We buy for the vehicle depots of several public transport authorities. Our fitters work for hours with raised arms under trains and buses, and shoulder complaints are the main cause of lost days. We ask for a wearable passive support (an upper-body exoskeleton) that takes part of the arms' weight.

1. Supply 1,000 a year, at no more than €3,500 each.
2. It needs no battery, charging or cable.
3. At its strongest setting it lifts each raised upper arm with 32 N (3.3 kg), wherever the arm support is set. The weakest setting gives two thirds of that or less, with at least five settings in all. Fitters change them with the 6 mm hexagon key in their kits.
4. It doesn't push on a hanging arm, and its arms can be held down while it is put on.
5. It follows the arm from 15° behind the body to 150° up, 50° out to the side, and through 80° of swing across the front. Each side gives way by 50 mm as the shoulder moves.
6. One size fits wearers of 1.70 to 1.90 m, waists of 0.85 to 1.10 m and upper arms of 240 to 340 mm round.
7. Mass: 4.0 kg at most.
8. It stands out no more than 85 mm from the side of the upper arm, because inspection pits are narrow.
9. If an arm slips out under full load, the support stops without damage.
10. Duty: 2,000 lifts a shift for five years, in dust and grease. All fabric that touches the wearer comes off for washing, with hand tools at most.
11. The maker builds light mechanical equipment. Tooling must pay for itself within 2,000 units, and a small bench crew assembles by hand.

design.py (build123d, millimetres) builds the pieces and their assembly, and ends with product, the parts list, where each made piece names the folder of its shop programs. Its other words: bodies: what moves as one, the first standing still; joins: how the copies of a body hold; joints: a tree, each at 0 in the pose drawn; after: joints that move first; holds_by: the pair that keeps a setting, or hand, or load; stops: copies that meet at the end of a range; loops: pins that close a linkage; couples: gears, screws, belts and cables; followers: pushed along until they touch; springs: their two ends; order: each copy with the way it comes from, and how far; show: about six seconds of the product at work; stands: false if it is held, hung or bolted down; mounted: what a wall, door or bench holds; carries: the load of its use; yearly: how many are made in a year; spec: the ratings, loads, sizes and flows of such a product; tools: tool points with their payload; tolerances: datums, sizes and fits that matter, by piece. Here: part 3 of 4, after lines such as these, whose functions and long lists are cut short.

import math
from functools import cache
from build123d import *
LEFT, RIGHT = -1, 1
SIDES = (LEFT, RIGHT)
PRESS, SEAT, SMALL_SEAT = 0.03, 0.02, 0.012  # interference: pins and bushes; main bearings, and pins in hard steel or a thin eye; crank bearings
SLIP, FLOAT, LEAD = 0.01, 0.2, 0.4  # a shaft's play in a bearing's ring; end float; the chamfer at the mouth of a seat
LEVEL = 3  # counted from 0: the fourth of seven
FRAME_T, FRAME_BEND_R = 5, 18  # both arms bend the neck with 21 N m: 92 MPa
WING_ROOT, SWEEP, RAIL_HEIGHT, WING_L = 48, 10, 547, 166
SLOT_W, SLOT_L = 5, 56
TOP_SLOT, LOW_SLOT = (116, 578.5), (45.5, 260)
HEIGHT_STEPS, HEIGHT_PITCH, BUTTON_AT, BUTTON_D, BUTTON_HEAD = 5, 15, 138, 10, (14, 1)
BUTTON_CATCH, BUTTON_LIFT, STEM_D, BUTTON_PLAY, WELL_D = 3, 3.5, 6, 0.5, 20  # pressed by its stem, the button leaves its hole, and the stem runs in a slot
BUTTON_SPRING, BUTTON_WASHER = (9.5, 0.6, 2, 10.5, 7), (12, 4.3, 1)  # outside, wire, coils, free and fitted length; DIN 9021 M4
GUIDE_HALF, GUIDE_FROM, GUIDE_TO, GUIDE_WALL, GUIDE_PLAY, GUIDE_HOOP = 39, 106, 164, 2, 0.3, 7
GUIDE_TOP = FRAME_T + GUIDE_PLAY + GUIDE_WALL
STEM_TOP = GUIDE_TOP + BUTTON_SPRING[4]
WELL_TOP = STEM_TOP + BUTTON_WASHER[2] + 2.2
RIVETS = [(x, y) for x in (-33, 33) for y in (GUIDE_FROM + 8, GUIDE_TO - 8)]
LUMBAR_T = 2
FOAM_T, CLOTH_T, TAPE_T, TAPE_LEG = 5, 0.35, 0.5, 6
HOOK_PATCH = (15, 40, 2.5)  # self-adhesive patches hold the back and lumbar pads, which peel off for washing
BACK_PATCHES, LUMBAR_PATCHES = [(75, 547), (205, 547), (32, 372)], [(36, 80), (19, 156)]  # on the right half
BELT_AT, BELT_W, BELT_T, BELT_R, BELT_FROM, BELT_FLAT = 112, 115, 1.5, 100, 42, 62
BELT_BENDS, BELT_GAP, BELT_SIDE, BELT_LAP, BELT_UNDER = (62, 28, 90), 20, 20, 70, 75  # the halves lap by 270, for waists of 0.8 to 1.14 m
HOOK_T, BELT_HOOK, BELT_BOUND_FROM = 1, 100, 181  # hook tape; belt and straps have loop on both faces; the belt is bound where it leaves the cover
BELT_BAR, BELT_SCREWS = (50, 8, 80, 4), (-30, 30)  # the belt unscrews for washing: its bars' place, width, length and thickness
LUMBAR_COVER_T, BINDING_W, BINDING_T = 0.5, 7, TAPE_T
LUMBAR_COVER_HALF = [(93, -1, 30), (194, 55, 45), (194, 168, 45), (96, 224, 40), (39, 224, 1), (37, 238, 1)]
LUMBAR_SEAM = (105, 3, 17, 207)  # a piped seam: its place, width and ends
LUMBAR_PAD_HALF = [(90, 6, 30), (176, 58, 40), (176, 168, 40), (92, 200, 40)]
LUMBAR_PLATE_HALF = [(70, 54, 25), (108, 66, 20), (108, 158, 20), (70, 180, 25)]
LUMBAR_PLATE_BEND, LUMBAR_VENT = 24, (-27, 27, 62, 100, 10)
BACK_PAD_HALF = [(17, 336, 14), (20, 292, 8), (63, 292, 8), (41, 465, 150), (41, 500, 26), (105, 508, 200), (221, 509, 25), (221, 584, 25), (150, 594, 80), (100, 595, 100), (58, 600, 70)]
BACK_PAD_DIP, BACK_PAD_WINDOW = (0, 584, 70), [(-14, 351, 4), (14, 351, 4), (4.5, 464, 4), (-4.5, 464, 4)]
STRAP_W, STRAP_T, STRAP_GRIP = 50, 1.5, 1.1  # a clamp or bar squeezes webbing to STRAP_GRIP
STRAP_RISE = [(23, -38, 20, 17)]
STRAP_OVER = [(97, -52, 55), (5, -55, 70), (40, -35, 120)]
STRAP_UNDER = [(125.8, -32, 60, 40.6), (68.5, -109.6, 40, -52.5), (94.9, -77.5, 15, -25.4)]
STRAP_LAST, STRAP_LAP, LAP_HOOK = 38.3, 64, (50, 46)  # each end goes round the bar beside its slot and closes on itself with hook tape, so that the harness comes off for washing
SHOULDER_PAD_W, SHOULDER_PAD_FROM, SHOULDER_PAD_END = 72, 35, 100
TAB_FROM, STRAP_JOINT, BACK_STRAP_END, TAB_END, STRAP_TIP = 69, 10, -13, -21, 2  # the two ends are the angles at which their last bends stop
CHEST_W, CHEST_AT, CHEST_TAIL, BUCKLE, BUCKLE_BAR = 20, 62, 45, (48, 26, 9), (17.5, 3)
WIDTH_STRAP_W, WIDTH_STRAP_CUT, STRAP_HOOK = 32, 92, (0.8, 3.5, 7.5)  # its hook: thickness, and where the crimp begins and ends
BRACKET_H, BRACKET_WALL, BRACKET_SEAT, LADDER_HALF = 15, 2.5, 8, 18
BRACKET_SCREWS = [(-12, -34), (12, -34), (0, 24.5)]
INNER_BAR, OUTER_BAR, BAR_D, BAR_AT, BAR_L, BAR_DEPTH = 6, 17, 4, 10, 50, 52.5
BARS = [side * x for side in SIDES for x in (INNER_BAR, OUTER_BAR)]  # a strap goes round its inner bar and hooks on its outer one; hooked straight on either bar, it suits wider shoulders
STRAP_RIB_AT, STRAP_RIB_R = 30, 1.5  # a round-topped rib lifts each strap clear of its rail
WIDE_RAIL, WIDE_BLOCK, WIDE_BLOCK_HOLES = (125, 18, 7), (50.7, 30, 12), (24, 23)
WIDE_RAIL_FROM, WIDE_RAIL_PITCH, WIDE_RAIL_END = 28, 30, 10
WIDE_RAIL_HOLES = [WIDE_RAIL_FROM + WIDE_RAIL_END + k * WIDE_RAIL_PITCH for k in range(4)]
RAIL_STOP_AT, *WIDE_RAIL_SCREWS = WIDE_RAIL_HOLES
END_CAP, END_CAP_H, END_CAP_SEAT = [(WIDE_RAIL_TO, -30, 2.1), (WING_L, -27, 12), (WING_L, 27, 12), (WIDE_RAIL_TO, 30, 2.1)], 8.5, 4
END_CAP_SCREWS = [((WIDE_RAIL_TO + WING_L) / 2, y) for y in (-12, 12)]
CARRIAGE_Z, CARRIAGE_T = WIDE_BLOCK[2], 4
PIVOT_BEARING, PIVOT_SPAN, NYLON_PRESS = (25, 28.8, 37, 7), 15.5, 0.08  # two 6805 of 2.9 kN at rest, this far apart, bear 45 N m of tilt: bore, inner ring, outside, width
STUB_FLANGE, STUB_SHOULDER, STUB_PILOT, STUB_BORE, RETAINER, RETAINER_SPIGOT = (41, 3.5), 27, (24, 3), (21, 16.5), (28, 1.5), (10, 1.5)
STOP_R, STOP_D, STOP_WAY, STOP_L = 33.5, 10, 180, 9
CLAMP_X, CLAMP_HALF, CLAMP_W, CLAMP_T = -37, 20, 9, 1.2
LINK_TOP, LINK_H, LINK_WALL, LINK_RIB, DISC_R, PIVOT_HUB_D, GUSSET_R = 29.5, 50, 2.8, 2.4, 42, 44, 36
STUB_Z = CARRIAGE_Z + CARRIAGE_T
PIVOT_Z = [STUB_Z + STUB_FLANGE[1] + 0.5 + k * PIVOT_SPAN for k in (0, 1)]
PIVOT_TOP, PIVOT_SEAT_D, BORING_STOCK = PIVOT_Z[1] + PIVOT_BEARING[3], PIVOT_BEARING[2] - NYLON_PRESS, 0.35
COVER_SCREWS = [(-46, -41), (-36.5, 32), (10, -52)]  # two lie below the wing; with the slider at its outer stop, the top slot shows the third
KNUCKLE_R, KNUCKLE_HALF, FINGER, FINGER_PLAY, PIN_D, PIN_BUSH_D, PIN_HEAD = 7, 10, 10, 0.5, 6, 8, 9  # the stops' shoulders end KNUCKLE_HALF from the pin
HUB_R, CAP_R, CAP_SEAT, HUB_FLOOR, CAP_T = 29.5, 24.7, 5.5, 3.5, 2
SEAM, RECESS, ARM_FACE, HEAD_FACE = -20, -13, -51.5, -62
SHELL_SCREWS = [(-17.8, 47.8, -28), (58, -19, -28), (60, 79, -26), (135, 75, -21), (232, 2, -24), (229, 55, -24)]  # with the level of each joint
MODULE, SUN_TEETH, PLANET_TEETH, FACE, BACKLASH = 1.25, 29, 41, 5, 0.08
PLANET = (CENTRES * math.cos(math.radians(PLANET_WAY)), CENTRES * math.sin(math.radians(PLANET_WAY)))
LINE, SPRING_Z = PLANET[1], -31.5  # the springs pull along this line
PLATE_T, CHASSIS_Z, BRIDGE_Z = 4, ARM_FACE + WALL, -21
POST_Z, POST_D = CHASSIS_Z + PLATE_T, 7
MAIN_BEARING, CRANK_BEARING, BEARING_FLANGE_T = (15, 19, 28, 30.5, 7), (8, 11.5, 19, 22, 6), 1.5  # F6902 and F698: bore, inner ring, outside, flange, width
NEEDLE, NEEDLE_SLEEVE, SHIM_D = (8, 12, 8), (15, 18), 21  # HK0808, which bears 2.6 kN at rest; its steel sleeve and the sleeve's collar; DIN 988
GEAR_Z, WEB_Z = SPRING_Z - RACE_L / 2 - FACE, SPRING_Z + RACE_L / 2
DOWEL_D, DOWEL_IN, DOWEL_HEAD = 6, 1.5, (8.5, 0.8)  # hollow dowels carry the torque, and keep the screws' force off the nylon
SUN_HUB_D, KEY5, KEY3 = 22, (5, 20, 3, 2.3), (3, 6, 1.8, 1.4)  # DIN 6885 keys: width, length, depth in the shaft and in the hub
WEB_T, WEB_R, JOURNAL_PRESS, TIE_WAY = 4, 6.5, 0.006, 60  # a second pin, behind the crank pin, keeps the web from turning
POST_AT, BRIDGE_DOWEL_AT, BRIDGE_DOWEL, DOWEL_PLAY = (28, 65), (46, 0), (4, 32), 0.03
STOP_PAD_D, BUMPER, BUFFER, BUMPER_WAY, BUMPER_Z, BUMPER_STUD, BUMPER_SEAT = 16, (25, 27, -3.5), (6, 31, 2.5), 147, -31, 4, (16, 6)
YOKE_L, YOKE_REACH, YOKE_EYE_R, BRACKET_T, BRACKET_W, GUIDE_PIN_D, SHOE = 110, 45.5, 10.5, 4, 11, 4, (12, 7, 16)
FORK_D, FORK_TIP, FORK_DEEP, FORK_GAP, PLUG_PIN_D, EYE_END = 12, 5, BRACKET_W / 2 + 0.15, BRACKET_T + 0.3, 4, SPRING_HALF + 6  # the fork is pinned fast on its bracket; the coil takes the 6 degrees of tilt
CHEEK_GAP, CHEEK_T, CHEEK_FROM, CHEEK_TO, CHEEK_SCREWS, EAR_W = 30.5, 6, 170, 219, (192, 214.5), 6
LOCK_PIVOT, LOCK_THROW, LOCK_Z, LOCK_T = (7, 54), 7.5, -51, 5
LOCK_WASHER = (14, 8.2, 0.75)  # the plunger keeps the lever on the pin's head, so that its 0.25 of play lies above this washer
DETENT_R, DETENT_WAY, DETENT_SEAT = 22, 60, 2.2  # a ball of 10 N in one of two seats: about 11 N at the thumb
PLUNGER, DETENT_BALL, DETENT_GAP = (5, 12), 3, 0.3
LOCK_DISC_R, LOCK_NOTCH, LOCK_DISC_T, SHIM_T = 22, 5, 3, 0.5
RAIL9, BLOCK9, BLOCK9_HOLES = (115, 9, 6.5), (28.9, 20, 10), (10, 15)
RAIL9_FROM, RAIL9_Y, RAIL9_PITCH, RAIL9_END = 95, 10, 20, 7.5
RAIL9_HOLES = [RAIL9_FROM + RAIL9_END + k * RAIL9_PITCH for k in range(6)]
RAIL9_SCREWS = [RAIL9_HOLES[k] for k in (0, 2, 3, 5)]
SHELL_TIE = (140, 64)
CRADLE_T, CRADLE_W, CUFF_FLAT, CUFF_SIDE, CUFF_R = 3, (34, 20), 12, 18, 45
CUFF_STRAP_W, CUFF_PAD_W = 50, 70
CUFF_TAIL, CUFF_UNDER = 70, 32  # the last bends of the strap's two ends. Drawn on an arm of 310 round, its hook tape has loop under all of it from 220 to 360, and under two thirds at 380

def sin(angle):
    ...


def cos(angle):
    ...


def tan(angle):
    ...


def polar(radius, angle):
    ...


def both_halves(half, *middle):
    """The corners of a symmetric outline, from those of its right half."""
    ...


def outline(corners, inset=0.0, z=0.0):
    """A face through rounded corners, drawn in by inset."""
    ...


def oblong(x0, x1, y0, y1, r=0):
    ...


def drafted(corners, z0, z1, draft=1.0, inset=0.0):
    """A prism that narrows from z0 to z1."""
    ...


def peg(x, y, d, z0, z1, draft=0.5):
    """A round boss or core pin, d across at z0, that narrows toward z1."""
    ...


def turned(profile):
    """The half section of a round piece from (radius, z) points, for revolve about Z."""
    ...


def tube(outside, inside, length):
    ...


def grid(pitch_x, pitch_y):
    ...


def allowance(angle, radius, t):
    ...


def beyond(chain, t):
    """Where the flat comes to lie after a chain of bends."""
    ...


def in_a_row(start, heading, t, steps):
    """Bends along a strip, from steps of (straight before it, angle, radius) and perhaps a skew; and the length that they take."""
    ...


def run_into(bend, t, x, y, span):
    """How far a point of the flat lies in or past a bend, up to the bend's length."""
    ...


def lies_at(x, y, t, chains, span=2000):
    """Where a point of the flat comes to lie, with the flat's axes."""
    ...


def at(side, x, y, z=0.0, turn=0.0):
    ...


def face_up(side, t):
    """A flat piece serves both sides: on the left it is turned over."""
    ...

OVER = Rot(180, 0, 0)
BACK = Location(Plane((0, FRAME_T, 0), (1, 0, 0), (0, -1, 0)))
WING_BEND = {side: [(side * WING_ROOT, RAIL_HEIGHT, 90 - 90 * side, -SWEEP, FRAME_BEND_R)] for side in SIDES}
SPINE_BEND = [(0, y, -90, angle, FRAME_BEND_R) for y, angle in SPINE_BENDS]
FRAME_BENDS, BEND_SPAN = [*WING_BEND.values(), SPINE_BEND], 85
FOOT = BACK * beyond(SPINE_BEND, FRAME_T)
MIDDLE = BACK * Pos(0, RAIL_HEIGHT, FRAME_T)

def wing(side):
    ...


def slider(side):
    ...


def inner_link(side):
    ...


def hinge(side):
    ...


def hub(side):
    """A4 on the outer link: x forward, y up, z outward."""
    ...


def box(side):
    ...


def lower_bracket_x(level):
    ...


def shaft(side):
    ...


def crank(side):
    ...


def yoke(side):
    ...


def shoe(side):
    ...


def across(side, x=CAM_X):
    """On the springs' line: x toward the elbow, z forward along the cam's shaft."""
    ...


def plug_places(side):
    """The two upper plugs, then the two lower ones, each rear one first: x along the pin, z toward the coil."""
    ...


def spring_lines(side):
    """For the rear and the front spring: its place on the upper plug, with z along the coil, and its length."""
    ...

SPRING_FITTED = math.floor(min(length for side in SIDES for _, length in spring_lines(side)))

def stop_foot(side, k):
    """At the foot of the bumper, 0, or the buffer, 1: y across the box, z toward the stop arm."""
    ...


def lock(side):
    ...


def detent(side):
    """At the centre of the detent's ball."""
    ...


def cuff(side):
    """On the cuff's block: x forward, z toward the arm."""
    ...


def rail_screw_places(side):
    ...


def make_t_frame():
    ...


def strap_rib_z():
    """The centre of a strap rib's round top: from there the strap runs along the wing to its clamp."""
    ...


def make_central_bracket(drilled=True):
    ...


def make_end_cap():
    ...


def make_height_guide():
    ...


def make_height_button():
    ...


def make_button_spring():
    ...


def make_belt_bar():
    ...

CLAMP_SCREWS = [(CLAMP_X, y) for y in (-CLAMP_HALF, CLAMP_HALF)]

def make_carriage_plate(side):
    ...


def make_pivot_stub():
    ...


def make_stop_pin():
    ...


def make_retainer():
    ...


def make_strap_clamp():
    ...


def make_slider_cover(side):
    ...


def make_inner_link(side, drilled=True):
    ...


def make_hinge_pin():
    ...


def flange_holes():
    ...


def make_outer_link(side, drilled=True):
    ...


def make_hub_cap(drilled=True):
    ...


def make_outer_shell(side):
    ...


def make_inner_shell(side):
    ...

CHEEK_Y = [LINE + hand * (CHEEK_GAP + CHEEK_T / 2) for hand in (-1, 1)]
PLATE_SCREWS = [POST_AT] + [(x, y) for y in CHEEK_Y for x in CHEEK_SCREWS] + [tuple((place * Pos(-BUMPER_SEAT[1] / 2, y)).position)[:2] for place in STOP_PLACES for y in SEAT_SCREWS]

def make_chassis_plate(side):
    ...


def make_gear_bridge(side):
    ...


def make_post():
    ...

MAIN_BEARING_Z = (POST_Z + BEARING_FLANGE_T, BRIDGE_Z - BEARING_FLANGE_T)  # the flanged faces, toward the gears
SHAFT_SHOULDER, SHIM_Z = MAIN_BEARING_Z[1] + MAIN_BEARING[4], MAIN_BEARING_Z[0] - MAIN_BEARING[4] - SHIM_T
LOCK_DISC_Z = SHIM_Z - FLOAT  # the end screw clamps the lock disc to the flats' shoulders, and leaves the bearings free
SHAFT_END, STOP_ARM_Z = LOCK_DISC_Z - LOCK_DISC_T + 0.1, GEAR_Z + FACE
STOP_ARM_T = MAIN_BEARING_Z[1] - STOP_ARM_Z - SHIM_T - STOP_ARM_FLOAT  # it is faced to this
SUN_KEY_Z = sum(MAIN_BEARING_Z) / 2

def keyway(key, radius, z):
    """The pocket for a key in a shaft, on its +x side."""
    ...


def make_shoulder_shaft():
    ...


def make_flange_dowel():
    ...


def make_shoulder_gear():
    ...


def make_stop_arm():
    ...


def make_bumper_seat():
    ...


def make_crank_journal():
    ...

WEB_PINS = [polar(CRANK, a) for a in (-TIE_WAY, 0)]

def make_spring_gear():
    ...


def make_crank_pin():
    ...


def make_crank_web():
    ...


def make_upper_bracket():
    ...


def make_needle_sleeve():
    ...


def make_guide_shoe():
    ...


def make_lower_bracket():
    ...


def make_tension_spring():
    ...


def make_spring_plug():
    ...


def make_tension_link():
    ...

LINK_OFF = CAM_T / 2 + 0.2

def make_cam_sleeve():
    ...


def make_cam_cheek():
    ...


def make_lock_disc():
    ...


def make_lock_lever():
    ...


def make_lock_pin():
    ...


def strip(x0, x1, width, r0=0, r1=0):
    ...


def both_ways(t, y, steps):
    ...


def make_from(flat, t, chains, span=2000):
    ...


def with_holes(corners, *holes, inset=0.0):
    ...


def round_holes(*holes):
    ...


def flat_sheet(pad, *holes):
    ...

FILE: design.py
def cloth_sheet(pad, z, *holes):
    """The cloth that lies z above the foam's underside. It is bent about the same axes, and ends under the binding."""
    corners, t, chains, span = pad

    def radius(bend):
        return bend[4] + (z if bend[3] < 0 else t - z - CLOTH_T)

    def stretched(x, y):
        more = [Vector(*polar(run_into(b, t, x, y, span) * (allowance(b[3], radius(b), CLOTH_T) / allowance(*b[3:], t) - 1), b[2])) for chain in chains for b in chain]
        return tuple(sum(more, Vector(x, y)))[:2]

    bends = [[(*stretched(*bend[:2]), *bend[2:4], radius(bend)) for bend in chain] for chain in chains]
    return with_holes([(*stretched(x, y), r) for x, y, r in corners], *holes, inset=1), CLOTH_T, bends, span


def bound_edge(corners, t, chains, span=2000, cloth=CLOTH_T, hand=1):
    """Tape folded round the edge of a bent sheet and its cloths, or with hand = -1 round a window. An edge between two sharp corners stays bare."""
    low, high = -cloth, t + cloth
    section = [(TAPE_LEG, low), (0, low), (0, high), (TAPE_LEG, high), (TAPE_LEG, high + TAPE_T), (-TAPE_T, high + TAPE_T), (-TAPE_T, low - TAPE_T), (TAPE_LEG, low - TAPE_T)]
    lines = {inset: outline(corners, hand * inset).edges() for inset in (TAPE_LEG, 0, -TAPE_T)}
    sharp, faces = [Vector(x, y) for x, y, r in corners if not r], []
    for k, edge in enumerate(lines[0]):
        count = max(6, round(edge.length / 4))
        steps = [n / count for n in range(count + 1)]
        places = {inset: [lies_at(*tuple(edges[k] @ u)[:2], t, chains, span) for u in steps] for inset, edges in lines.items()}
        rails = [[(place * Pos(0, 0, z)).position for place in places[inset]] for inset, z in section]
        if edge @ 0 in sharp and edge @ 1 in sharp:
            faces += [Face(Wire.make_polygon([rail[end] for rail in rails])) for end in (0, -1)]
        else:
            curves = [Edge.make_spline(rail, parameters=steps) for rail in rails]
            faces += [Face.make_surface_from_curves(a, b) for a, b in zip(curves, curves[1:] + curves[:1])]
    with BuildPart() as part:
        add(Solid(Shell(faces)))
    return part.part


CUFF_HOLES, CUFF_LIFT = grid(*BLOCK9_HOLES[::-1]), STRAP_T + HOOK_T


def cradle_bends(t, radius):
    """From the block round under the arm."""
    return in_a_row((0, 0), 180, t, [(CUFF_FLAT, 90, radius), (CUFF_SIDE + CUFF_LIFT, 25, radius)])


def cradle_sheet():
    """It tapers as its moment falls."""
    (chain, run), (root, tip), front = cradle_bends(CRADLE_T, CUFF_R), CRADLE_W, CUFF_FLAT + 2
    return with_holes([(-run - 10, -tip / 2, 8), (front, -root / 2, 6), (front, root / 2, 6), (-run - 10, tip / 2, 8)]), CRADLE_T, [chain]


def make_cuff_cradle():
    with BuildPart() as part:
        add(make_from(*cradle_sheet()))
        with Locations(*CUFF_HOLES):
            Hole(1.7, CRADLE_T + 1)
    return part.part


def cuff_head_holes():
    """They clear the heads of the cradle's screws."""
    return round_holes(*((place, 6.4) for place in CUFF_HOLES))


def cradle_hook_sheet():
    chain, run = cradle_bends(HOOK_T, CUFF_R - HOOK_T)
    return with_holes(strip(-run - STRAP_TIP, CUFF_FLAT + 1, CRADLE_W[1]), *cuff_head_holes()), HOOK_T, [chain]


def make_cradle_hook_tape():
    return make_from(*cradle_hook_sheet())


def cuff_strap_sheet():
    """Its rear end runs round the arm onto its front end, on which its hook tape closes; the front end runs on between the rear one and the pad."""
    r = CUFF_R - CUFF_LIFT
    front, a = in_a_row((0, 0), 0, STRAP_T, [(CUFF_FLAT, 90, r), (CUFF_SIDE, 90, r), (2 * CUFF_FLAT, CUFF_UNDER, r)])
    rear, b = in_a_row((0, 0), 180, STRAP_T, [(CUFF_FLAT, 90, r), (CUFF_SIDE + CUFF_LIFT, 90, r), (2 * CUFF_FLAT, CUFF_TAIL, CUFF_R)])
    return with_holes(strip(-b - 4, a + STRAP_TIP, CUFF_STRAP_W, 3.5, 1.5), *cuff_head_holes()), STRAP_T, [rear, front]


def make_cuff_strap():
    return make_from(*cuff_strap_sheet())


def cuff_hook_sheet():
    chain, run = in_a_row((0, 0), 0, HOOK_T, [(0, -CUFF_TAIL, CUFF_R - HOOK_T)])
    return with_holes(strip(-STRAP_TIP, run + STRAP_TIP, CUFF_STRAP_W - 4)), HOOK_T, [chain]


def make_cuff_hook_tape():
    return make_from(*cuff_hook_sheet())


PAD_SKIN = CLOTH_T + TAPE_T


def cuff_pad():
    """It lies under the arm and on both sides of it. Its front end is sewn to the strap, and bends a little tighter, so that its tip lies on it."""
    r = CUFF_R - CUFF_LIFT - PAD_SKIN - FOAM_T
    under, a = in_a_row((0, 0), 180, FOAM_T, [(CUFF_FLAT, 90, r), (CUFF_SIDE, 90, r)])
    over, b = in_a_row((0, 0), 0, FOAM_T, [(CUFF_FLAT, 45, r - 2)])
    return strip(-a - 2 * CUFF_FLAT + 1, b + 8, CUFF_PAD_W, 7, 7), FOAM_T, [under, over], 2000


CUFF_PAD = cuff_pad()


def make_cuff_pad():
    return make_from(*flat_sheet(CUFF_PAD))


def make_cuff_pad_facing():
    return make_from(*cloth_sheet(CUFF_PAD, FOAM_T))


def make_cuff_pad_backing():
    return make_from(*cloth_sheet(CUFF_PAD, -CLOTH_T))


PAD_GAP = HOOK_PATCH[2] + CLOTH_T  # from the frame or the lumbar plate to the foam


def back_pad_bends():
    """About the same axes as the frame's bends."""
    chains = []
    for heading, bends in ((0, WING_BEND[RIGHT]), (180, WING_BEND[LEFT]), (-90, SPINE_BEND)):
        steps, run = [], 0
        for x, y, _, angle, radius in bends:
            length = allowance(angle, radius, FRAME_T)
            here = math.dist((x, y), (0, RAIL_HEIGHT)) - length / 2
            steps.append((here - run, angle, radius - PAD_GAP - FOAM_T if angle < 0 else radius + FRAME_T + PAD_GAP))
            run = here + length
        chains.append(in_a_row((0, RAIL_HEIGHT), heading, FOAM_T, steps)[0])
    return chains


BACK_PAD = (both_halves(BACK_PAD_HALF, BACK_PAD_DIP), FOAM_T, back_pad_bends(), BEND_SPAN)


def back_cloth_sheet(z):
    return cloth_sheet(BACK_PAD, z, outline(BACK_PAD_WINDOW, -1))


def make_back_pad():
    return make_from(*flat_sheet(BACK_PAD, outline(BACK_PAD_WINDOW)))


def make_back_pad_facing():
    return make_from(*back_cloth_sheet(-CLOTH_T))


def make_back_pad_backing():
    return make_from(*back_cloth_sheet(FOAM_T))


def patch_places():
    """On the wearer's side of the frame, and of the lumbar plate."""
    on_frame = [BACK * lies_at(side * x, y, FRAME_T, FRAME_BENDS, BEND_SPAN) for side in SIDES for x, y in BACK_PATCHES]
    return on_frame, [UNDER_PLATE * Pos(side * x, y) for side in SIDES for x, y in LUMBAR_PATCHES]


BELT_SCREW_PLACES = [(side * BELT_BAR[0], BELT_AT + y) for side in SIDES for y in BELT_SCREWS]


def lumbar_plate_sheet():
    holes = round_holes(*((place, 4.1) for place in RIVETS), *((place, 3.4) for place in BELT_SCREW_PLACES), ((0, BUTTON_AT), BUTTON_D + 0.3))
    return with_holes(both_halves(LUMBAR_PLATE_HALF), outline(oblong(*LUMBAR_VENT)), *holes), LUMBAR_T, both_ways(LUMBAR_T, BELT_AT, [(BELT_FLAT, -LUMBAR_PLATE_BEND, BELT_R - LUMBAR_T)])


def make_lumbar_plate():
    return make_from(*lumbar_plate_sheet())


LUMBAR_PAD = (both_halves(LUMBAR_PAD_HALF), FOAM_T, both_ways(FOAM_T, BELT_AT, [(BELT_FLAT, -BELT_BENDS[0], BELT_R - LUMBAR_T - PAD_GAP - FOAM_T)]), 2000)


def button_well():
    """Room in the lumbar pad for the height button's head."""
    return round_holes(((0, BUTTON_AT), WELL_D))[0]


def make_lumbar_pad():
    return make_from(*flat_sheet(LUMBAR_PAD, button_well()))


def make_lumbar_pad_facing():
    return make_from(*cloth_sheet(LUMBAR_PAD, -CLOTH_T))


def make_lumbar_pad_backing():
    return make_from(*cloth_sheet(LUMBAR_PAD, FOAM_T, button_well()))


LUMBAR_COVER_Z = WELL_TOP + 0.2
# The cover stands off the belt over the height guide, and comes down on it at its ends.
LUMBAR_COVER_FLAT = BELT_FLAT - (LUMBAR_COVER_Z + GUIDE_PLAY - BELT_T) / tan(BELT_BENDS[0])


def lumbar_cover_sheet():
    return with_holes(both_halves(LUMBAR_COVER_HALF)), LUMBAR_COVER_T, both_ways(LUMBAR_COVER_T, BELT_AT, [(LUMBAR_COVER_FLAT, -BELT_BENDS[0], BELT_R + BELT_T)])


def make_lumbar_cover():
    return make_from(*lumbar_cover_sheet())


def binding_bend(side):
    return in_a_row((0, BELT_AT), 90 - 90 * side, BINDING_T, [(LUMBAR_COVER_FLAT, -BELT_BENDS[0], BELT_R + BELT_T + LUMBAR_COVER_T)])[0]


def binding_sheet(side):
    """Half of the tape round the cover's edge, bent from its outer end; it is the outer face alone."""
    corners, (x, y, heading, angle, radius) = both_halves(LUMBAR_COVER_HALF), binding_bend(side)[0]
    half = with_holes(corners, outline(corners, BINDING_W), inset=-1) & outline(oblong(*sorted((0, side * 300)), -50, 300))
    return half.face(), BINDING_T, [[(x, y, heading + 180, angle, radius)]]


def make_lumbar_binding(side):
    return make_from(*binding_sheet(side))


def seam_blank():
    return outline(oblong(-LUMBAR_SEAM[1] / 2, LUMBAR_SEAM[1] / 2, *LUMBAR_SEAM[2:]))


def make_lumbar_seam():
    return make_from(seam_blank(), LUMBAR_COVER_T, [])


def seam_place(side):
    """On the cover's bend."""
    radius = BELT_R + BELT_T
    turn = math.degrees((LUMBAR_SEAM[0] - LUMBAR_COVER_FLAT) / (radius + LUMBAR_COVER_T / 2))
    return FOOT * Pos(side * LUMBAR_COVER_FLAT, 0, LUMBAR_COVER_Z - radius) * Rot(0, side * turn, 0) * Pos(0, 0, radius + LUMBAR_COVER_T)


BELT_FRONT = BELT_FLAT + BELT_GAP * cos(BELT_BENDS[0])


def belt_run(side):
    """A half of the belt: its bends, its end, and the corners there. The left one runs on inside the right one, whose hook tape closes on it."""
    lift = BELT_T + HOOK_T
    steps = [(straight, -angle, BELT_R) for straight, angle in zip((BELT_FLAT, BELT_GAP, BELT_SIDE + lift * (side == RIGHT)), BELT_BENDS)]
    chain, run = in_a_row((0, 0), 0, BELT_T, steps + [(2 * BELT_FRONT, -BELT_UNDER, BELT_R - lift)] * (side == LEFT))
    return (chain, run + BELT_FRONT + BELT_LAP, 15) if side == RIGHT else (chain, run + 8, 7)


def belt_sheet(side):
    chain, end, corner = belt_run(side)
    return with_holes(strip(BELT_FROM, end, BELT_W, 3, corner), *round_holes(*(((BELT_BAR[0], y), 3.4) for y in BELT_SCREWS))), BELT_T, [chain]


def belt_binding(side):
    chain, end, corner = belt_run(side)
    return bound_edge(strip(BELT_BOUND_FROM, end, BELT_W, 0, corner), BELT_T, [chain], cloth=0)


def belt_hook_blank():
    return outline(strip(0, BELT_HOOK, BELT_HOOK, 8, 8))


def make_belt_hook_tape():
    return make_from(belt_hook_blank(), HOOK_T, [])


def belt_hook_place():
    chain, end, _ = belt_run(RIGHT)
    return ON_PLATE * Pos(0, BELT_AT) * beyond(chain, BELT_T) * Pos(end - BELT_HOOK - 8, 0, -HOOK_T)


def make_belt(side):
    return make_from(*belt_sheet(side))


def strap_start(side):
    """On the wing's rear face at the top of its slot: x up along the strap."""
    return wing(side) * at(side, TOP_SLOT[0] - WING_ROOT, TOP_SLOT[1] + SLOT_W / 2 - RAIL_HEIGHT, 0, 90)


def strap_after(steps):
    """On the right strap's underside, where these bends of it end."""
    chain, run = in_a_row((0, 0), 0, STRAP_T, steps)
    return beyond(chain, STRAP_T) * Pos(run, 0)


def on_strap(side, place):
    """A place on the right strap, carried over to either side."""
    p = Plane(place)
    return strap_start(side) * (place if side == RIGHT else Location(Plane(*(Vector(v.X, -v.Y, v.Z) for v in (p.origin, p.x_dir, p.z_dir)))))


def laid_back(straight, angle, radius, skew):
    """A strap's end from its slot: it meets the strap again in the next bend, with room for its hook tape."""
    return straight + (2 * STRAP_TURN[1] - HOOK_T) / tan(-angle) / cos(skew), -angle, radius - STRAP_T - HOOK_T, -skew


STRAP_TURN = (-180, FRAME_T / 2 + 0.1)


def skewed(side, steps):
    return [(straight, angle, radius, side * skew) for straight, angle, radius, skew in steps]


def cut_short(steps, angle):
    """These steps, with the last bend ending at this angle."""
    *whole, (straight, _, radius) = steps
    return [*whole, (straight, angle, radius)]


def back_strap_sheet(side):
    """From a loop in the top slot to the top of the shoulder."""
    rise = skewed(side, STRAP_RISE)
    ahead, a = in_a_row((0, 0), 0, STRAP_T, [*rise, *cut_short(STRAP_OVER[:2], BACK_STRAP_END)])
    back, b = in_a_row((0, 0), 180, STRAP_T, [(0, *STRAP_TURN), laid_back(*rise[0])])
    return with_holes(strip(-b - STRAP_LAP, a + STRAP_TIP, STRAP_W)), STRAP_T, [ahead, back]


def make_back_strap(side):
    return make_from(*back_strap_sheet(side))


def shoulder_strap_sheet(side):
    """From the tab, down the chest and under the arm, to a loop in the spine's slot."""
    under = skewed(side, STRAP_UNDER)
    ahead, a = in_a_row((0, 0), 0, STRAP_T, [*STRAP_OVER[2:], *under, (STRAP_LAST, *STRAP_TURN), laid_back(STRAP_LAST, *under[-1][1:])])
    return with_holes(strip(STRAP_JOINT, a + STRAP_LAP, STRAP_W)), STRAP_T, [ahead]


def make_shoulder_strap(side):
    return make_from(*shoulder_strap_sheet(side))


def lap_hook_blank():
    return outline(strip(-LAP_HOOK[0] / 2, LAP_HOOK[0] / 2, LAP_HOOK[1], 3, 3))


def make_lap_hook_tape():
    return make_from(lap_hook_blank(), HOOK_T, [])


def lap_places(side):
    """On the ends that are laid back: the back strap's, then the shoulder strap's."""
    (upper, t, (_, back)), (lower, _, (ahead,)), short = back_strap_sheet(side), shoulder_strap_sheet(side), STRAP_TIP + LAP_HOOK[0] / 2
    return [strap_start(side) * beyond(back, t) * Pos(upper.bounding_box().min.X + short, 0, -HOOK_T), strap_joint(side) * beyond(ahead, t) * Pos(lower.bounding_box().max.X - short, 0, -HOOK_T)]


SHOULDER_PAD_Z = -HOOK_T - STRAP_T - PAD_SKIN - FOAM_T  # its rear end lies under the back strap's lap


def shoulder_pad():
    """It follows the strap over the shoulder; a tighter first bend brings it up to the strap."""
    (straight, angle, radius), *others = [(straight, angle, radius - PAD_SKIN - FOAM_T) for straight, angle, radius in STRAP_OVER]
    tighter = (HOOK_T + STRAP_T) / (1 - cos(angle))
    chain, run = in_a_row((0, 0), 0, FOAM_T, [(straight - tighter * sin(angle), angle, radius - tighter), *others])
    return strip(SHOULDER_PAD_FROM, run + SHOULDER_PAD_END, SHOULDER_PAD_W, 14, 14), FOAM_T, [chain], 2000


SHOULDER_PAD = shoulder_pad()


def make_shoulder_pad():
    return make_from(*flat_sheet(SHOULDER_PAD))


def make_shoulder_pad_facing():
    return make_from(*cloth_sheet(SHOULDER_PAD, -CLOTH_T))


def make_shoulder_pad_backing():
    return make_from(*cloth_sheet(SHOULDER_PAD, FOAM_T))


def strap_tab_sheet():
    chain, run = in_a_row((0, 0), 0, STRAP_T, [(straight, angle, radius + STRAP_T) for straight, angle, radius in cut_short(STRAP_OVER, TAB_END)])
    return with_holes(strip(TAB_FROM, run + STRAP_TIP, STRAP_W, 7)), STRAP_T, [chain]


def make_strap_tab():
    return make_from(*strap_tab_sheet())


def chest(side):
    """On the strap's face at the chest: x toward the other strap."""
    face = Plane(on_strap(side, strap_after(STRAP_RISE + STRAP_OVER) * Pos(CHEST_AT, 0, STRAP_T)))
    inward = Vector(-side, 0, 0)
    return Location(Plane(face.origin, inward - face.z_dir * inward.dot(face.z_dir), face.z_dir))


def chest_strap_sheet():
    """It runs round a bar of the buckle, and back as a tail to pull on."""
    chain, _ = in_a_row((0, 0), 0, STRAP_T, [(STRAP_W / 2 + 5, -math.degrees(math.asin(Plane(chest(RIGHT)).z_dir.X)), 100)])
    turn, run = in_a_row((0, 0), 0, STRAP_T, [((chest(RIGHT) * beyond(chain, STRAP_T)).position.X - BUCKLE_BAR[0], 180, BUCKLE_BAR[1] / 2)])
    return with_holes(strip(-STRAP_W / 2 + 5, run + CHEST_TAIL, CHEST_W, 6, 3)), STRAP_T, [chain + turn]


def make_chest_strap():
    return make_from(*chest_strap_sheet())


def buckle_place():
    end = chest(RIGHT) * beyond(chest_strap_sheet()[2][0][:1], STRAP_T)
    return end * Pos(end.position.X, 0, 0)


HOOK_R = BAR_D / 2 + STRAP_HOOK[0]


def ladder(side):
    """Between the bars: x toward this side's slider."""
    return MIDDLE * Rot(0, 0, 90 - 90 * side)


def width_strap(side):
    """Stretched as it is fitted: from its hook back round the inner bar, under the outer one, and over the rib to the clamp under the carriage plate."""
    to_rib = Vector(STRAP_RIB_AT - OUTER_BAR, strap_rib_z() - BAR_AT)
    apart = HOOK_R + STRAP_T + STRAP_RIB_R
    climb = math.degrees(math.atan2(to_rib.Y, to_rib.X) + math.asin(apart / to_rib.length))
    out, a = in_a_row((0, 0), 0, STRAP_T, [(OUTER_BAR, climb, HOOK_R), (math.sqrt(to_rib.length**2 - apart**2), -climb - SWEEP, STRAP_RIB_R)])
    back, b = in_a_row((INNER_BAR, 0), 180, STRAP_T, [(0, 180, BAR_D / 2 + STRAP_HOOK[0] / 2)])
    rib = (slider(side).inverse() * ladder(side) * Pos(STRAP_RIB_AT, 0, strap_rib_z())).position
    return make_from(with_holes(strip(2 * INNER_BAR - b - OUTER_BAR + STRAP_HOOK[1], a + CLAMP_X + CLAMP_W - rib.X, WIDTH_STRAP_W)), STRAP_T, [out, back])


# ---------------------------------------------------------------- Bought parts


def cap_screw(d, length):
    """ISO 4762."""
    with BuildPart() as part:
        revolve(turned([(0, -length), (0.4 * d, -length), (d / 2, 0.1 * d - length), (d / 2, 0), (0.75 * d + 0.5, 0), (0.75 * d + 0.5, 0.9 * d), (0.65 * d + 0.5, d), (0, d)]))
        add(hex_socket(0.8 * d, d, 0.55 * d), mode=Mode.SUBTRACT)
    return part.part


def hex_socket(flats, top, depth):
    return Solid.extrude(Face(Wire.make_polygon([(*polar(flats / 2 / cos(30), 60 * k), top) for k in range(6)])), (0, 0, -depth))


def button_screw(d, length):
    """ISO 7380."""
    head, high = 0.95 * d, 0.55 * d
    with BuildPart() as part:
        revolve(turned([(0, -length), (0.4 * d, -length), (d / 2, 0.1 * d - length), (d / 2, 0), (head, 0), (head, 0.15 * high), (0.9 * head, 0.4 * high), (0.4 * head, high), (0, high)]))
        add(hex_socket(0.6 * d, high, 0.6 * high), mode=Mode.SUBTRACT)
    return part.part


def sunk_screw(d, length):
    """ISO 10642."""
    with BuildPart() as part:
        revolve(turned([(0, -length), (0.4 * d, -length), (d / 2, 0.1 * d - length), (d / 2, -0.62 * d), (1.12 * d, 0), (0, 0)]))
        add(hex_socket(0.65 * d, 0, 0.4 * d), mode=Mode.SUBTRACT)
    return part.part


def tapping_screw(length):
    """Pan head, 2.9 mm."""
    with BuildPart() as part:
        revolve(turned([(0, -length), (0.3, -length), (1.45, 2.3 - length), (1.45, 0), (2.75, 0), (2.75, 1.4), (1.8, 2.4), (0, 2.4)]))
    return part.part


def dowel(d, length):
    """ISO 2338 and ISO 8734."""
    with BuildPart() as part:
        Cylinder(d / 2, length, align=(Align.CENTER, Align.CENTER, Align.MIN))
        chamfer(part.edges().filter_by(GeomType.CIRCLE), d / 10)
    return part.part


def lined_bush(bore, outside, length):
    """ISO 3547: it is larger than its seat, and has a chamfer at each end."""
    with BuildPart() as part:
        add(tube(outside + PRESS, bore + 0.04, length))
        chamfer(part.edges().filter_by(GeomType.CIRCLE).group_by(SortBy.RADIUS)[-1], 0.3)
    return part.part


def rivet(grip):
    with BuildPart() as part:
        revolve(turned([(0, -grip - 2.4), (2.3, -grip - 1.7), (3.5, -grip), (2, -grip), (2, 0), (3.5, 0), (2.3, 1.7), (0, 2.4)]))
    return part.part


def stud_bumper(high):
    """Its foot at z = 0."""
    r, stud, length = STOP_PAD_D / 2, BUMPER_STUD / 2, BUMPER_SEAT[1]
    with BuildPart() as part:
        revolve(turned([(0, -length), (stud - 0.4, -length), (stud, 0.4 - length), (stud, 0), (r, 0), (r, high - 0.5), (r - 0.5, high), (0, high)]))
    return part.part


PLUNGER_NOSE = DETENT_GAP - math.sqrt(DETENT_BALL**2 - DETENT_SEAT**2) / 2


def ball_plunger():
    """Its body, about the seated ball's centre; the spring inside is left out."""
    with BuildPart() as part:
        add(peg(0, 0, PLUNGER[0], PLUNGER_NOSE, PLUNGER_NOSE + PLUNGER[1], 0))
        add([peg(0, 0, DETENT_BALL + 0.06, PLUNGER_NOSE, DETENT_BALL / 2 + 0.8, 0), hex_socket(2.5, PLUNGER_NOSE + PLUNGER[1], 2)], mode=Mode.SUBTRACT)
    return part.part


def ball(d):
    with BuildPart() as part:
        Sphere(d / 2)
    return part.part


def e_clip(groove, outside, t):
    """DIN 6799, open toward +x."""
    with BuildPart() as part:
        add(tube(outside, groove, t))
        Box(outside, 0.82 * groove, 3 * t, align=(Align.MIN, Align.CENTER, Align.CENTER), mode=Mode.SUBTRACT)
    return part.part


def parallel_key(key, radius, z):
    """DIN 6885 A, as it lies in its keyway."""
    return keyway(key, radius, z)


def bearing_rings(bore, ring, outside, flange, width):
    """A flanged ball bearing with two seals: inner and outer ring, the flange at z = 0."""
    with BuildPart() as outer:
        revolve(turned([(ring / 2 + 0.1, 0.3), (outside / 2 - 1.5, 0.3), (outside / 2 - 1.5, 0), (flange / 2, 0), (flange / 2, BEARING_FLANGE_T), (outside / 2, BEARING_FLANGE_T),
                        (outside / 2, width - 0.3), (outside / 2 - 0.3, width), (outside / 2 - 1.5, width), (outside / 2 - 1.5, width - 0.3), (ring / 2 + 0.1, width - 0.3)]))
    return tube(ring, bore, width), outer.part


def plain_rings(bore, ring, outside, width):
    """A thin ball bearing: inner and outer ring."""
    with BuildPart() as outer:
        add(tube(outside, ring + 0.4, width))
        chamfer(outer.edges().filter_by(GeomType.CIRCLE).group_by(SortBy.RADIUS)[-1], 0.3)
    return tube(ring, bore, width), outer.part


def rail_section(rail, grow=0.0):
    """A miniature profile rail, with a raceway in each flank."""
    w, h, race = rail[1] / 2 + grow, rail[2] + grow, rail[2] - 2.2
    half = [(w, 0), (w, race - 1), (w - 0.8, race), (w, race + 1), (w, h)]
    return Face(Wire.make_polygon([(0, y, z) for y, z in half + [(-y, z) for y, z in reversed(half)]]))


def profile_rail(rail, start, holes, tapped):
    with BuildPart() as part:
        extrude(Pos(start, 0, 0) * rail_section(rail), rail[0], dir=(1, 0, 0))
        with Locations(*((x, 0, rail[2]) for x in holes)):
            Hole(2) if tapped else CounterBoreHole(1.75, 3, 3.5)
    return part.part


BLOCK_THREAD = 3  # M3 x 3 in the MGN9C and in the MGW9H


def rail_block(rail, block, holes):
    with BuildPart() as part:
        with Locations((0, 0, block[2])):
            Box(block[0], block[1], block[2] - 0.4 * rail[2], align=(Align.CENTER, Align.CENTER, Align.MAX))
        extrude(rail_section(rail, 0.04), block[0], dir=(1, 0, 0), both=True, mode=Mode.SUBTRACT)
        with Locations(*((x, y, block[2]) for x, y in grid(*holes))):
            Hole(1.5, BLOCK_THREAD)
    return part.part


def hook_patch():
    with BuildPart() as part:
        Box(*HOOK_PATCH, align=(Align.CENTER, Align.CENTER, Align.MAX))
    return part.part


def chest_buckle():
    """A side-release buckle, closed. At each end the webbing runs round a bar and under a lip, which locks it."""
    (length, width, t), (bar_x, bar_d) = BUCKLE, BUCKLE_BAR
    middle, lip = STRAP_T + bar_d / 2, 2 * STRAP_T + bar_d
    with BuildPart() as part:
        with Locations((0, 0, middle + 0.5)):
            Box(length, width, t)
        fillet(part.edges().filter_by(Axis.Z), 2)
        fillet(part.edges().filter_by(Plane.XY), 1)
        with Locations(*((0, hand * (width / 2 + 7), 0) for hand in (-1, 1))):
            Cylinder(10, 2 * t, mode=Mode.SUBTRACT)
        for hand in (-1, 1):
            with Locations((hand * (bar_x - 1), 0, 0)):
                Box(8, CHEST_W + 0.6, 2 * t, mode=Mode.SUBTRACT)
            with Locations((hand * length / 2, 0, lip)):
                Box(10, CHEST_W + 0.6, t, align=(Align.CENTER, Align.CENTER, Align.MAX), mode=Mode.SUBTRACT)
            with Locations(Pos(hand * bar_x, 0, middle) * Rot(90, 0, 0)):
                Cylinder(bar_d / 2 - 0.02, CHEST_W + 2)
    return part.part


def strap_hook():
    """On top of its bar: a J round the bar, a crimp on the webbing, and a lip to lift it by."""
    (t, start, end), r, w = STRAP_HOOK, BAR_D / 2, WIDTH_STRAP_W / 2
    with BuildPart() as part:
        with BuildSketch(Plane.XZ):
            with Locations((0, -r)):
                Circle(r + t)
                Rectangle(2 * r, 2 * (r + t), align=(Align.MIN, Align.CENTER))
                Circle(r, mode=Mode.SUBTRACT)
                Rectangle(2 * r, 2 * r, align=(Align.MIN, Align.CENTER), mode=Mode.SUBTRACT)
        extrude(amount=w, both=True)
        add(drafted(oblong(start - t, end, -w - t, w + t), -t, STRAP_T + t, 0))
        add(drafted(oblong(start, end, -w, w), 0, STRAP_T, 0), mode=Mode.SUBTRACT)
        with Locations(Pos(-1, 0, 0.2) * Rot(0, -45, 0)):
            Box(t, 6, 2.5, align=(Align.CENTER, Align.CENTER, Align.MIN))
    return part.part


# ---------------------------------------------------------------- Assembly

ON_PLATE = FOOT * Pos(0, 0, -GUIDE_PLAY)  # the lumbar plate's rear face
UNDER_PLATE = ON_PLATE * Pos(0, 0, -LUMBAR_T)
ON_LUMBAR_PAD, ON_BACK_PAD = UNDER_PLATE * Pos(0, 0, -PAD_GAP - FOAM_T), BACK * Pos(0, 0, -PAD_GAP - FOAM_T)  # the foam's face toward the wearer
ON_COVER = FOOT * Pos(0, 0, LUMBAR_COVER_Z + LUMBAR_COVER_T)
RETAINER_Z = PIVOT_TOP + FLOAT / 2
CLAMP_Z = CARRIAGE_Z - STRAP_GRIP - CLAMP_T
END_WASHER, CAM_PIN_L = (15, 5.3, 1.2), 12

BEARING_PLACES = (Pos(0, 0, MAIN_BEARING_Z[0]) * OVER, Pos(0, 0, MAIN_BEARING_Z[1]))


def pin_head(side):
    return hinge(side) * at(side, 0, LINK_H / 2) * Rot(-90 * side, 0, 0)


def tension(side):
    return across(side, lower_bracket_x(LEVEL))


def shoulder(side):
    return on_strap(side, strap_after(STRAP_RISE))


def on_shoulder_pad(side):
    return shoulder(side) * Pos(0, 0, SHOULDER_PAD_Z)


def on_cuff_pad(side):
    return cuff(side) * Pos(0, 0, CRADLE_T + CUFF_LIFT + PAD_SKIN)


def strap_joint(side):
    return on_strap(side, strap_after(STRAP_RISE + STRAP_OVER[:2]))


if __name__ == "__main__":
    main_inner, main_outer = bearing_rings(*MAIN_BEARING)
    crank_inner, crank_outer = bearing_rings(*CRANK_BEARING)
    pivot_inner, pivot_outer = plain_rings(*PIVOT_BEARING)
    shoulder_binding, cuff_binding = bound_edge(*SHOULDER_PAD), bound_edge(*CUFF_PAD)
    sunk10, button6 = sunk_screw(3, 10), button_screw(3, 6)
    t_frame, end_cap, carriage_rail = make_t_frame(), make_end_cap(), profile_rail(WIDE_RAIL, WIDE_RAIL_FROM, WIDE_RAIL_HOLES, True)
    post, cheek, spring, plug, tension_link, sleeve = make_post(), make_cam_cheek(), make_tension_spring(), make_spring_plug(), make_tension_link(), make_cam_sleeve()
    assembly = Compound(children=[
        UNDER_PLATE * make_lumbar_plate(),  # Lumbar plate-1
        FOOT * make_height_guide(),  # Height guide-1
        *[ON_PLATE * Pos(x, y, GUIDE_WALL) * rivet(GUIDE_WALL + LUMBAR_T) for x, y in RIVETS],  # Guide rivet
        FOOT * Pos(0, BUTTON_AT) * make_height_button(),  # Height button-1
        FOOT * Pos(0, BUTTON_AT, GUIDE_TOP) * make_button_spring(),  # Button spring-1
        FOOT * Pos(0, BUTTON_AT, STEM_TOP) * tube(*BUTTON_WASHER),  # Button washer-1
        FOOT * Pos(0, BUTTON_AT, STEM_TOP + BUTTON_WASHER[2]) * button_screw(4, 8),  # Button screw-1
        ON_LUMBAR_PAD * make_lumbar_pad(),  # Lumbar pad-1
        ON_LUMBAR_PAD * Pos(0, 0, -CLOTH_T) * make_lumbar_pad_facing(),  # Lumbar pad facing-1
        ON_LUMBAR_PAD * Pos(0, 0, FOAM_T) * make_lumbar_pad_backing(),  # Lumbar pad backing-1
        ON_LUMBAR_PAD * bound_edge(*LUMBAR_PAD),  # Lumbar pad binding-1
        *[place * hook_patch() for places in patch_places() for place in places],  # Hook patch
        ON_PLATE * Pos(0, BELT_AT) * Rot(0, 0, 180) * make_belt(LEFT),  # Belt left-1
        ON_PLATE * Pos(0, BELT_AT) * make_belt(RIGHT),  # Belt right-1
        ON_PLATE * Pos(0, BELT_AT) * Rot(0, 0, 180) * belt_binding(LEFT),  # Belt binding left-1
        ON_PLATE * Pos(0, BELT_AT) * belt_binding(RIGHT),  # Belt binding right-1
        belt_hook_place() * make_belt_hook_tape(),  # Belt hook tape-1
        *[ON_PLATE * Pos(s * BELT_BAR[0], BELT_AT, BELT_T) * make_belt_bar() for s in SIDES],  # Belt bar
        *[UNDER_PLATE * Pos(x, y) * OVER * button_screw(3, 8) for x, y in BELT_SCREW_PLACES],  # Belt screw
        FOOT * Pos(0, 0, LUMBAR_COVER_Z) * make_lumbar_cover(),  # Lumbar cover-1
        ON_COVER * beyond(binding_bend(LEFT), BINDING_T) * make_lumbar_binding(LEFT),  # Lumbar binding left-1
        ON_COVER * beyond(binding_bend(RIGHT), BINDING_T) * make_lumbar_binding(RIGHT),  # Lumbar binding right-1
        *[seam_place(s) * make_lumbar_seam() for s in SIDES],  # Lumbar seam

        BACK * t_frame,  # T-frame-1
        MIDDLE * make_central_bracket(),  # Central bracket-1
        *[MIDDLE * Pos(x, y, BRACKET_SEAT) * cap_screw(3, 12) for x, y in BRACKET_SCREWS],  # Bracket screw
        *[MIDDLE * Pos(x, -LADDER_HALF - BRACKET_WALL, BAR_AT) * Rot(-90, 0, 0) * dowel(BAR_D, BAR_L) for x in BARS],  # Ladder bar
        *[wing(s) * carriage_rail for s in SIDES],  # Shoulder rail
        *[place * sunk_screw(4, 10) for s in SIDES for place in rail_screw_places(s)],  # Rail screw
        *[wing(s) * Pos(RAIL_STOP_AT, 0, WIDE_RAIL[2]) * button_screw(4, 6) for s in SIDES],  # Rail stop
        *[wing(s) * end_cap for s in SIDES],  # End cap
        *[wing(s) * Pos(x, y, END_CAP_SEAT) * cap_screw(3, 8) for s in SIDES for x, y in END_CAP_SCREWS],  # End cap screw
        ON_BACK_PAD * make_back_pad(),  # Back pad-1
        ON_BACK_PAD * Pos(0, 0, -CLOTH_T) * make_back_pad_facing(),  # Back pad facing-1
        ON_BACK_PAD * Pos(0, 0, FOAM_T) * make_back_pad_backing(),  # Back pad backing-1
        ON_BACK_PAD * bound_edge(*BACK_PAD),  # Back pad binding-1
        ON_BACK_PAD * bound_edge(BACK_PAD_WINDOW, *BACK_PAD[1:], hand=-1),  # Window binding-1
        strap_start(LEFT) * make_back_strap(LEFT),  # Back strap left-1
        strap_start(RIGHT) * make_back_strap(RIGHT),  # Back strap right-1
        strap_joint(LEFT) * make_shoulder_strap(LEFT),  # Shoulder strap left-1
        strap_joint(RIGHT) * make_shoulder_strap(RIGHT),  # Shoulder strap right-1
        *[place * make_lap_hook_tape() for s in SIDES for place in lap_places(s)],  # Lap hook tape
        *[on_shoulder_pad(s) * make_shoulder_pad() for s in SIDES],  # Shoulder pad
        *[on_shoulder_pad(s) * Pos(0, 0, -CLOTH_T) * make_shoulder_pad_facing() for s in SIDES],  # Shoulder pad facing
        *[on_shoulder_pad(s) * Pos(0, 0, FOAM_T) * make_shoulder_pad_backing() for s in SIDES],  # Shoulder pad backing
        *[on_shoulder_pad(s) * shoulder_binding for s in SIDES],  # Shoulder pad binding
        *[shoulder(s) * Pos(0, 0, STRAP_T) * make_strap_tab() for s in SIDES],  # Strap tab
        *[chest(s) * make_chest_strap() for s in SIDES],  # Chest strap
        buckle_place() * chest_buckle(),  # Chest buckle-1
        ladder(LEFT) * Pos(0, 0, BAR_AT - HOOK_R - STRAP_T) * width_strap(LEFT),  # Width strap left-1
        ladder(RIGHT) * Pos(0, 0, BAR_AT - HOOK_R - STRAP_T) * width_strap(RIGHT),  # Width strap right-1
        *[ladder(s) * Pos(OUTER_BAR, 0, BAR_AT + BAR_D / 2) * Rot(0, 0, 180) * strap_hook() for s in SIDES],  # Strap hook

        *[slider(s) * rail_block(WIDE_RAIL, WIDE_BLOCK, WIDE_BLOCK_HOLES) for s in SIDES],  # Shoulder block
        slider(LEFT) * Pos(0, 0, CARRIAGE_Z) * make_carriage_plate(LEFT),  # Carriage plate left-1
        slider(RIGHT) * Pos(0, 0, CARRIAGE_Z) * make_carriage_plate(RIGHT),  # Carriage plate right-1
        *[slider(s) * Pos(0, 0, STUB_Z) * make_pivot_stub() for s in SIDES],  # Pivot stub
        *[slider(s) * Pos(x, y, STUB_Z + STUB_FLANGE[1]) * sunk10 for s in SIDES for x, y in grid(*WIDE_BLOCK_HOLES)],  # Carriage screw
        *[slider(s) * at(s, *polar(STOP_R, STOP_WAY), STUB_Z) * make_stop_pin() for s in SIDES],  # Stop pin
        *[slider(s) * at(s, *polar(STOP_R, STOP_WAY), CARRIAGE_Z) * OVER * sunk_screw(4, 12) for s in SIDES],  # Stop screw
        *[slider(s) * Pos(0, 0, z) * pivot_inner for s in SIDES for z in PIVOT_Z],  # Pivot bearing inner
        *[slider(s) * Pos(0, 0, RETAINER_Z) * make_retainer() for s in SIDES],  # Retainer
        *[slider(s) * Pos(0, 0, RETAINER_Z + RETAINER[1]) * sunk_screw(4, 10) for s in SIDES],  # Retainer screw
        *[slider(s) * Pos(CLAMP_X, 0, CLAMP_Z) * make_strap_clamp() for s in SIDES],  # Strap clamp
        *[slider(s) * Pos(x, y, CLAMP_Z) * OVER * button6 for s in SIDES for x, y in CLAMP_SCREWS],  # Clamp screw
        slider(LEFT) * make_slider_cover(LEFT),  # Slider cover left-1
        slider(RIGHT) * make_slider_cover(RIGHT),  # Slider cover right-1
        *[slider(s) * at(s, x, y, CARRIAGE_Z) * OVER * tapping_screw(13) for s in SIDES for x, y in COVER_SCREWS],  # Cover screw

        inner_link(LEFT) * make_inner_link(LEFT),  # Inner link left-1
        inner_link(RIGHT) * make_inner_link(RIGHT),  # Inner link right-1
        *[inner_link(s) * Pos(0, 0, z) * pivot_outer for s in SIDES for z in PIVOT_Z],  # Pivot bearing outer
        *[pin_head(s) * make_hinge_pin() for s in SIDES],  # Hinge pin
        *[pin_head(s) * Pos(0, 0, -LINK_H - 0.82) * e_clip(5, 11, 0.7) for s in SIDES],  # Hinge clip

        hub(LEFT) * make_outer_link(LEFT),  # Outer link left-1
        hub(RIGHT) * make_outer_link(RIGHT),  # Outer link right-1
        *[pin_head(s) * Pos(0, 0, y - (LINK_H + FINGER) / 2) * lined_bush(PIN_D, PIN_BUSH_D, FINGER) for s in SIDES for y in (-FINGER, FINGER)],  # Hinge bush
        *[hub(s) * at(s, x, y, -CAP_SEAT) * make_flange_dowel() for s in SIDES for x, y in flange_holes()],  # Flange dowel
        *[hub(s) * at(s, x, y, DOWEL_HEAD[1] - CAP_SEAT) * button_screw(4, 10) for s in SIDES for x, y in flange_holes()],  # Flange screw
        *[hub(s) * Pos(0, 0, -CAP_SEAT) * make_hub_cap() for s in SIDES],  # Hub cap
        *[hub(s) * Pos(0, 0, -2.5) * button_screw(3, 12) for s in SIDES],  # Cap screw
        *[shaft(s) * make_shoulder_shaft() for s in SIDES],  # Shoulder shaft
        *[shaft(s) * parallel_key(KEY5, MAIN_BEARING[0] / 2, SUN_KEY_Z) for s in SIDES],  # Gear key
        *[shaft(s) * Pos(0, 0, GEAR_Z) * make_shoulder_gear() for s in SIDES],  # Shoulder gear
        *[shaft(s) * Pos(0, 0, STOP_ARM_Z) * face_up(s, STOP_ARM_T) * make_stop_arm() for s in SIDES],  # Stop arm
        *[shaft(s) * Pos(0, 0, z) * tube(SHIM_D, MAIN_BEARING[0] + 0.1, SHIM_T) for s in SIDES for z in (SHIM_Z, STOP_ARM_Z + STOP_ARM_T)],  # Shim
        *[shaft(s) * place * main_inner for s in SIDES for place in BEARING_PLACES],  # Main bearing inner
        *[shaft(s) * Pos(0, 0, LOCK_DISC_Z - LOCK_DISC_T) * make_lock_disc() for s in SIDES],  # Lock disc
        *[shaft(s) * Pos(0, 0, LOCK_DISC_Z - LOCK_DISC_T) * OVER * tube(*END_WASHER) for s in SIDES],  # End washer
        *[shaft(s) * Pos(0, 0, LOCK_DISC_Z - LOCK_DISC_T - END_WASHER[2]) * OVER * button_screw(5, 12) for s in SIDES],  # End screw

        box(LEFT) * make_inner_shell(LEFT),  # Inner shell left-1
        box(RIGHT) * make_inner_shell(RIGHT),  # Inner shell right-1
        box(LEFT) * make_outer_shell(LEFT),  # Outer shell left-1
        box(RIGHT) * make_outer_shell(RIGHT),  # Outer shell right-1
        *[box(s) * at(s, x, y, z - 2.5) * OVER * tapping_screw(9.5) for s in SIDES for x, y, z in SHELL_SCREWS],  # Shell screw
        *[box(s) * at(s, *SHELL_TIE, ARM_FACE) * OVER * button6 for s in SIDES],  # Shell tie screw
        box(LEFT) * Pos(0, 0, CHASSIS_Z) * make_chassis_plate(LEFT),  # Chassis plate left-1
        box(RIGHT) * Pos(0, 0, CHASSIS_Z) * make_chassis_plate(RIGHT),  # Chassis plate right-1
        box(LEFT) * Pos(0, 0, BRIDGE_Z) * make_gear_bridge(LEFT),  # Gear bridge left-1
        box(RIGHT) * Pos(0, 0, BRIDGE_Z) * make_gear_bridge(RIGHT),  # Gear bridge right-1
        *[box(s) * place * main_outer for s in SIDES for place in BEARING_PLACES],  # Main bearing outer
        *[box(s) * at(s, *PLANET) * place * crank_outer for s in SIDES for place in BEARING_PLACES],  # Crank bearing outer
        *[box(s) * at(s, *POST_AT, POST_Z) * post for s in SIDES],  # Post
        *[box(s) * at(s, 0, y) * Rot(90, 0, 0) * Pos(0, 0, -CHEEK_T / 2) * cheek for s in SIDES for y in CHEEK_Y],  # Cam cheek
        *[stop_foot(s, k) * Pos(0, 0, -BUMPER_SEAT[1]) * make_bumper_seat() for s in SIDES for k in (0, 1)],  # Bumper seat
        *[stop_foot(s, 0) * Pos(0, BUMPER_Z) * stud_bumper(BUMPER[0]) for s in SIDES],  # Bumper
        *[stop_foot(s, 1) * Pos(0, BUMPER_Z) * stud_bumper(BUFFER[0]) for s in SIDES],  # Buffer
        *[box(s) * at(s, x, y, CHASSIS_Z) * OVER * sunk10 for s in SIDES for x, y in PLATE_SCREWS],  # Chassis screw
        *[box(s) * at(s, x, y, BRIDGE_Z + PLATE_T) * sunk10 for s in SIDES for x, y in PLATE_SCREWS],  # Bridge screw
        *[box(s) * at(s, *BRIDGE_DOWEL_AT, CHASSIS_Z) * dowel(*BRIDGE_DOWEL) for s in SIDES],  # Bridge dowel
        *[lock(s) * tube(*LOCK_WASHER) for s in SIDES],  # Lock washer
        *[detent(s) * ball_plunger() for s in SIDES],  # Detent plunger
        *[box(s) * at(s, *LOCK_PIVOT, CHASSIS_Z) * make_lock_pin() for s in SIDES],  # Lock pin
        *[box(s) * at(s, 0, RAIL9_Y, ARM_FACE) * OVER * profile_rail(RAIL9, RAIL9_FROM, RAIL9_HOLES, False) for s in SIDES],  # Cuff rail
        *[box(s) * at(s, x, RAIL9_Y, ARM_FACE - RAIL9[2] + 3.5) * OVER * cap_screw(3, 10) for s in SIDES for x in RAIL9_SCREWS],  # Cuff rail screw

        *[lock(s) * Pos(0, 0, -LOCK_T) * face_up(s, LOCK_T) * make_lock_lever() for s in SIDES],  # Lock lever
        *[detent(s) * ball(DETENT_BALL) for s in SIDES],  # Detent ball

        *[crank(s) * Pos(0, 0, GEAR_Z) * make_spring_gear() for s in SIDES],  # Spring gear
        *[crank(s) * at(s, x, y, GEAR_Z + FACE) * make_crank_pin() for s in SIDES for x, y in WEB_PINS],  # Crank pin
        *[crank(s) * Pos(0, 0, WEB_Z) * face_up(s, WEB_T) * make_crank_web() for s in SIDES],  # Crank web
        *[crank(s) * Pos(0, 0, WEB_Z + WEB_T) * OVER * make_crank_journal() for s in SIDES],  # Crank journal
        *[crank(s) * place * crank_inner for s in SIDES for place in BEARING_PLACES],  # Crank bearing inner

        *[yoke(s) * Pos(0, 0, -BRACKET_T / 2) * make_upper_bracket() for s in SIDES],  # Upper bracket
        *[yoke(s) * make_needle_sleeve() for s in SIDES],  # Needle sleeve
        *[yoke(s) * Pos(0, 0, -NEEDLE[2] / 2) * tube(NEEDLE[1], NEEDLE[0] + 0.03, NEEDLE[2]) for s in SIDES],  # Needle bearing
        *[shoe(s) * Pos(0, 0, 0.5) * dowel(GUIDE_PIN_D, 20) for s in SIDES],  # Guide pin
        *[shoe(s) * make_guide_shoe() for s in SIDES],  # Guide shoe
        *[place * Pos(0, 0, (length - SPRING_FITTED) / 2) * spring for s in SIDES for place, length in spring_lines(s)],  # Tension spring
        *[place * plug for s in SIDES for place in plug_places(s)],  # Spring plug
        *[place * Rot(0, 90, 0) * Pos(0, 0, -FORK_D / 2) * dowel(PLUG_PIN_D, FORK_D) for s in SIDES for place in plug_places(s)],  # Plug pin
        *[box(s) * at(s, lower_bracket_x(LEVEL), LINE, SPRING_Z - BRACKET_T / 2) * make_lower_bracket() for s in SIDES],  # Lower bracket
        *[tension(s) * turn * Pos(0, 0, LINK_OFF) * tension_link for s in SIDES for turn in (OVER, Location())],  # Tension link
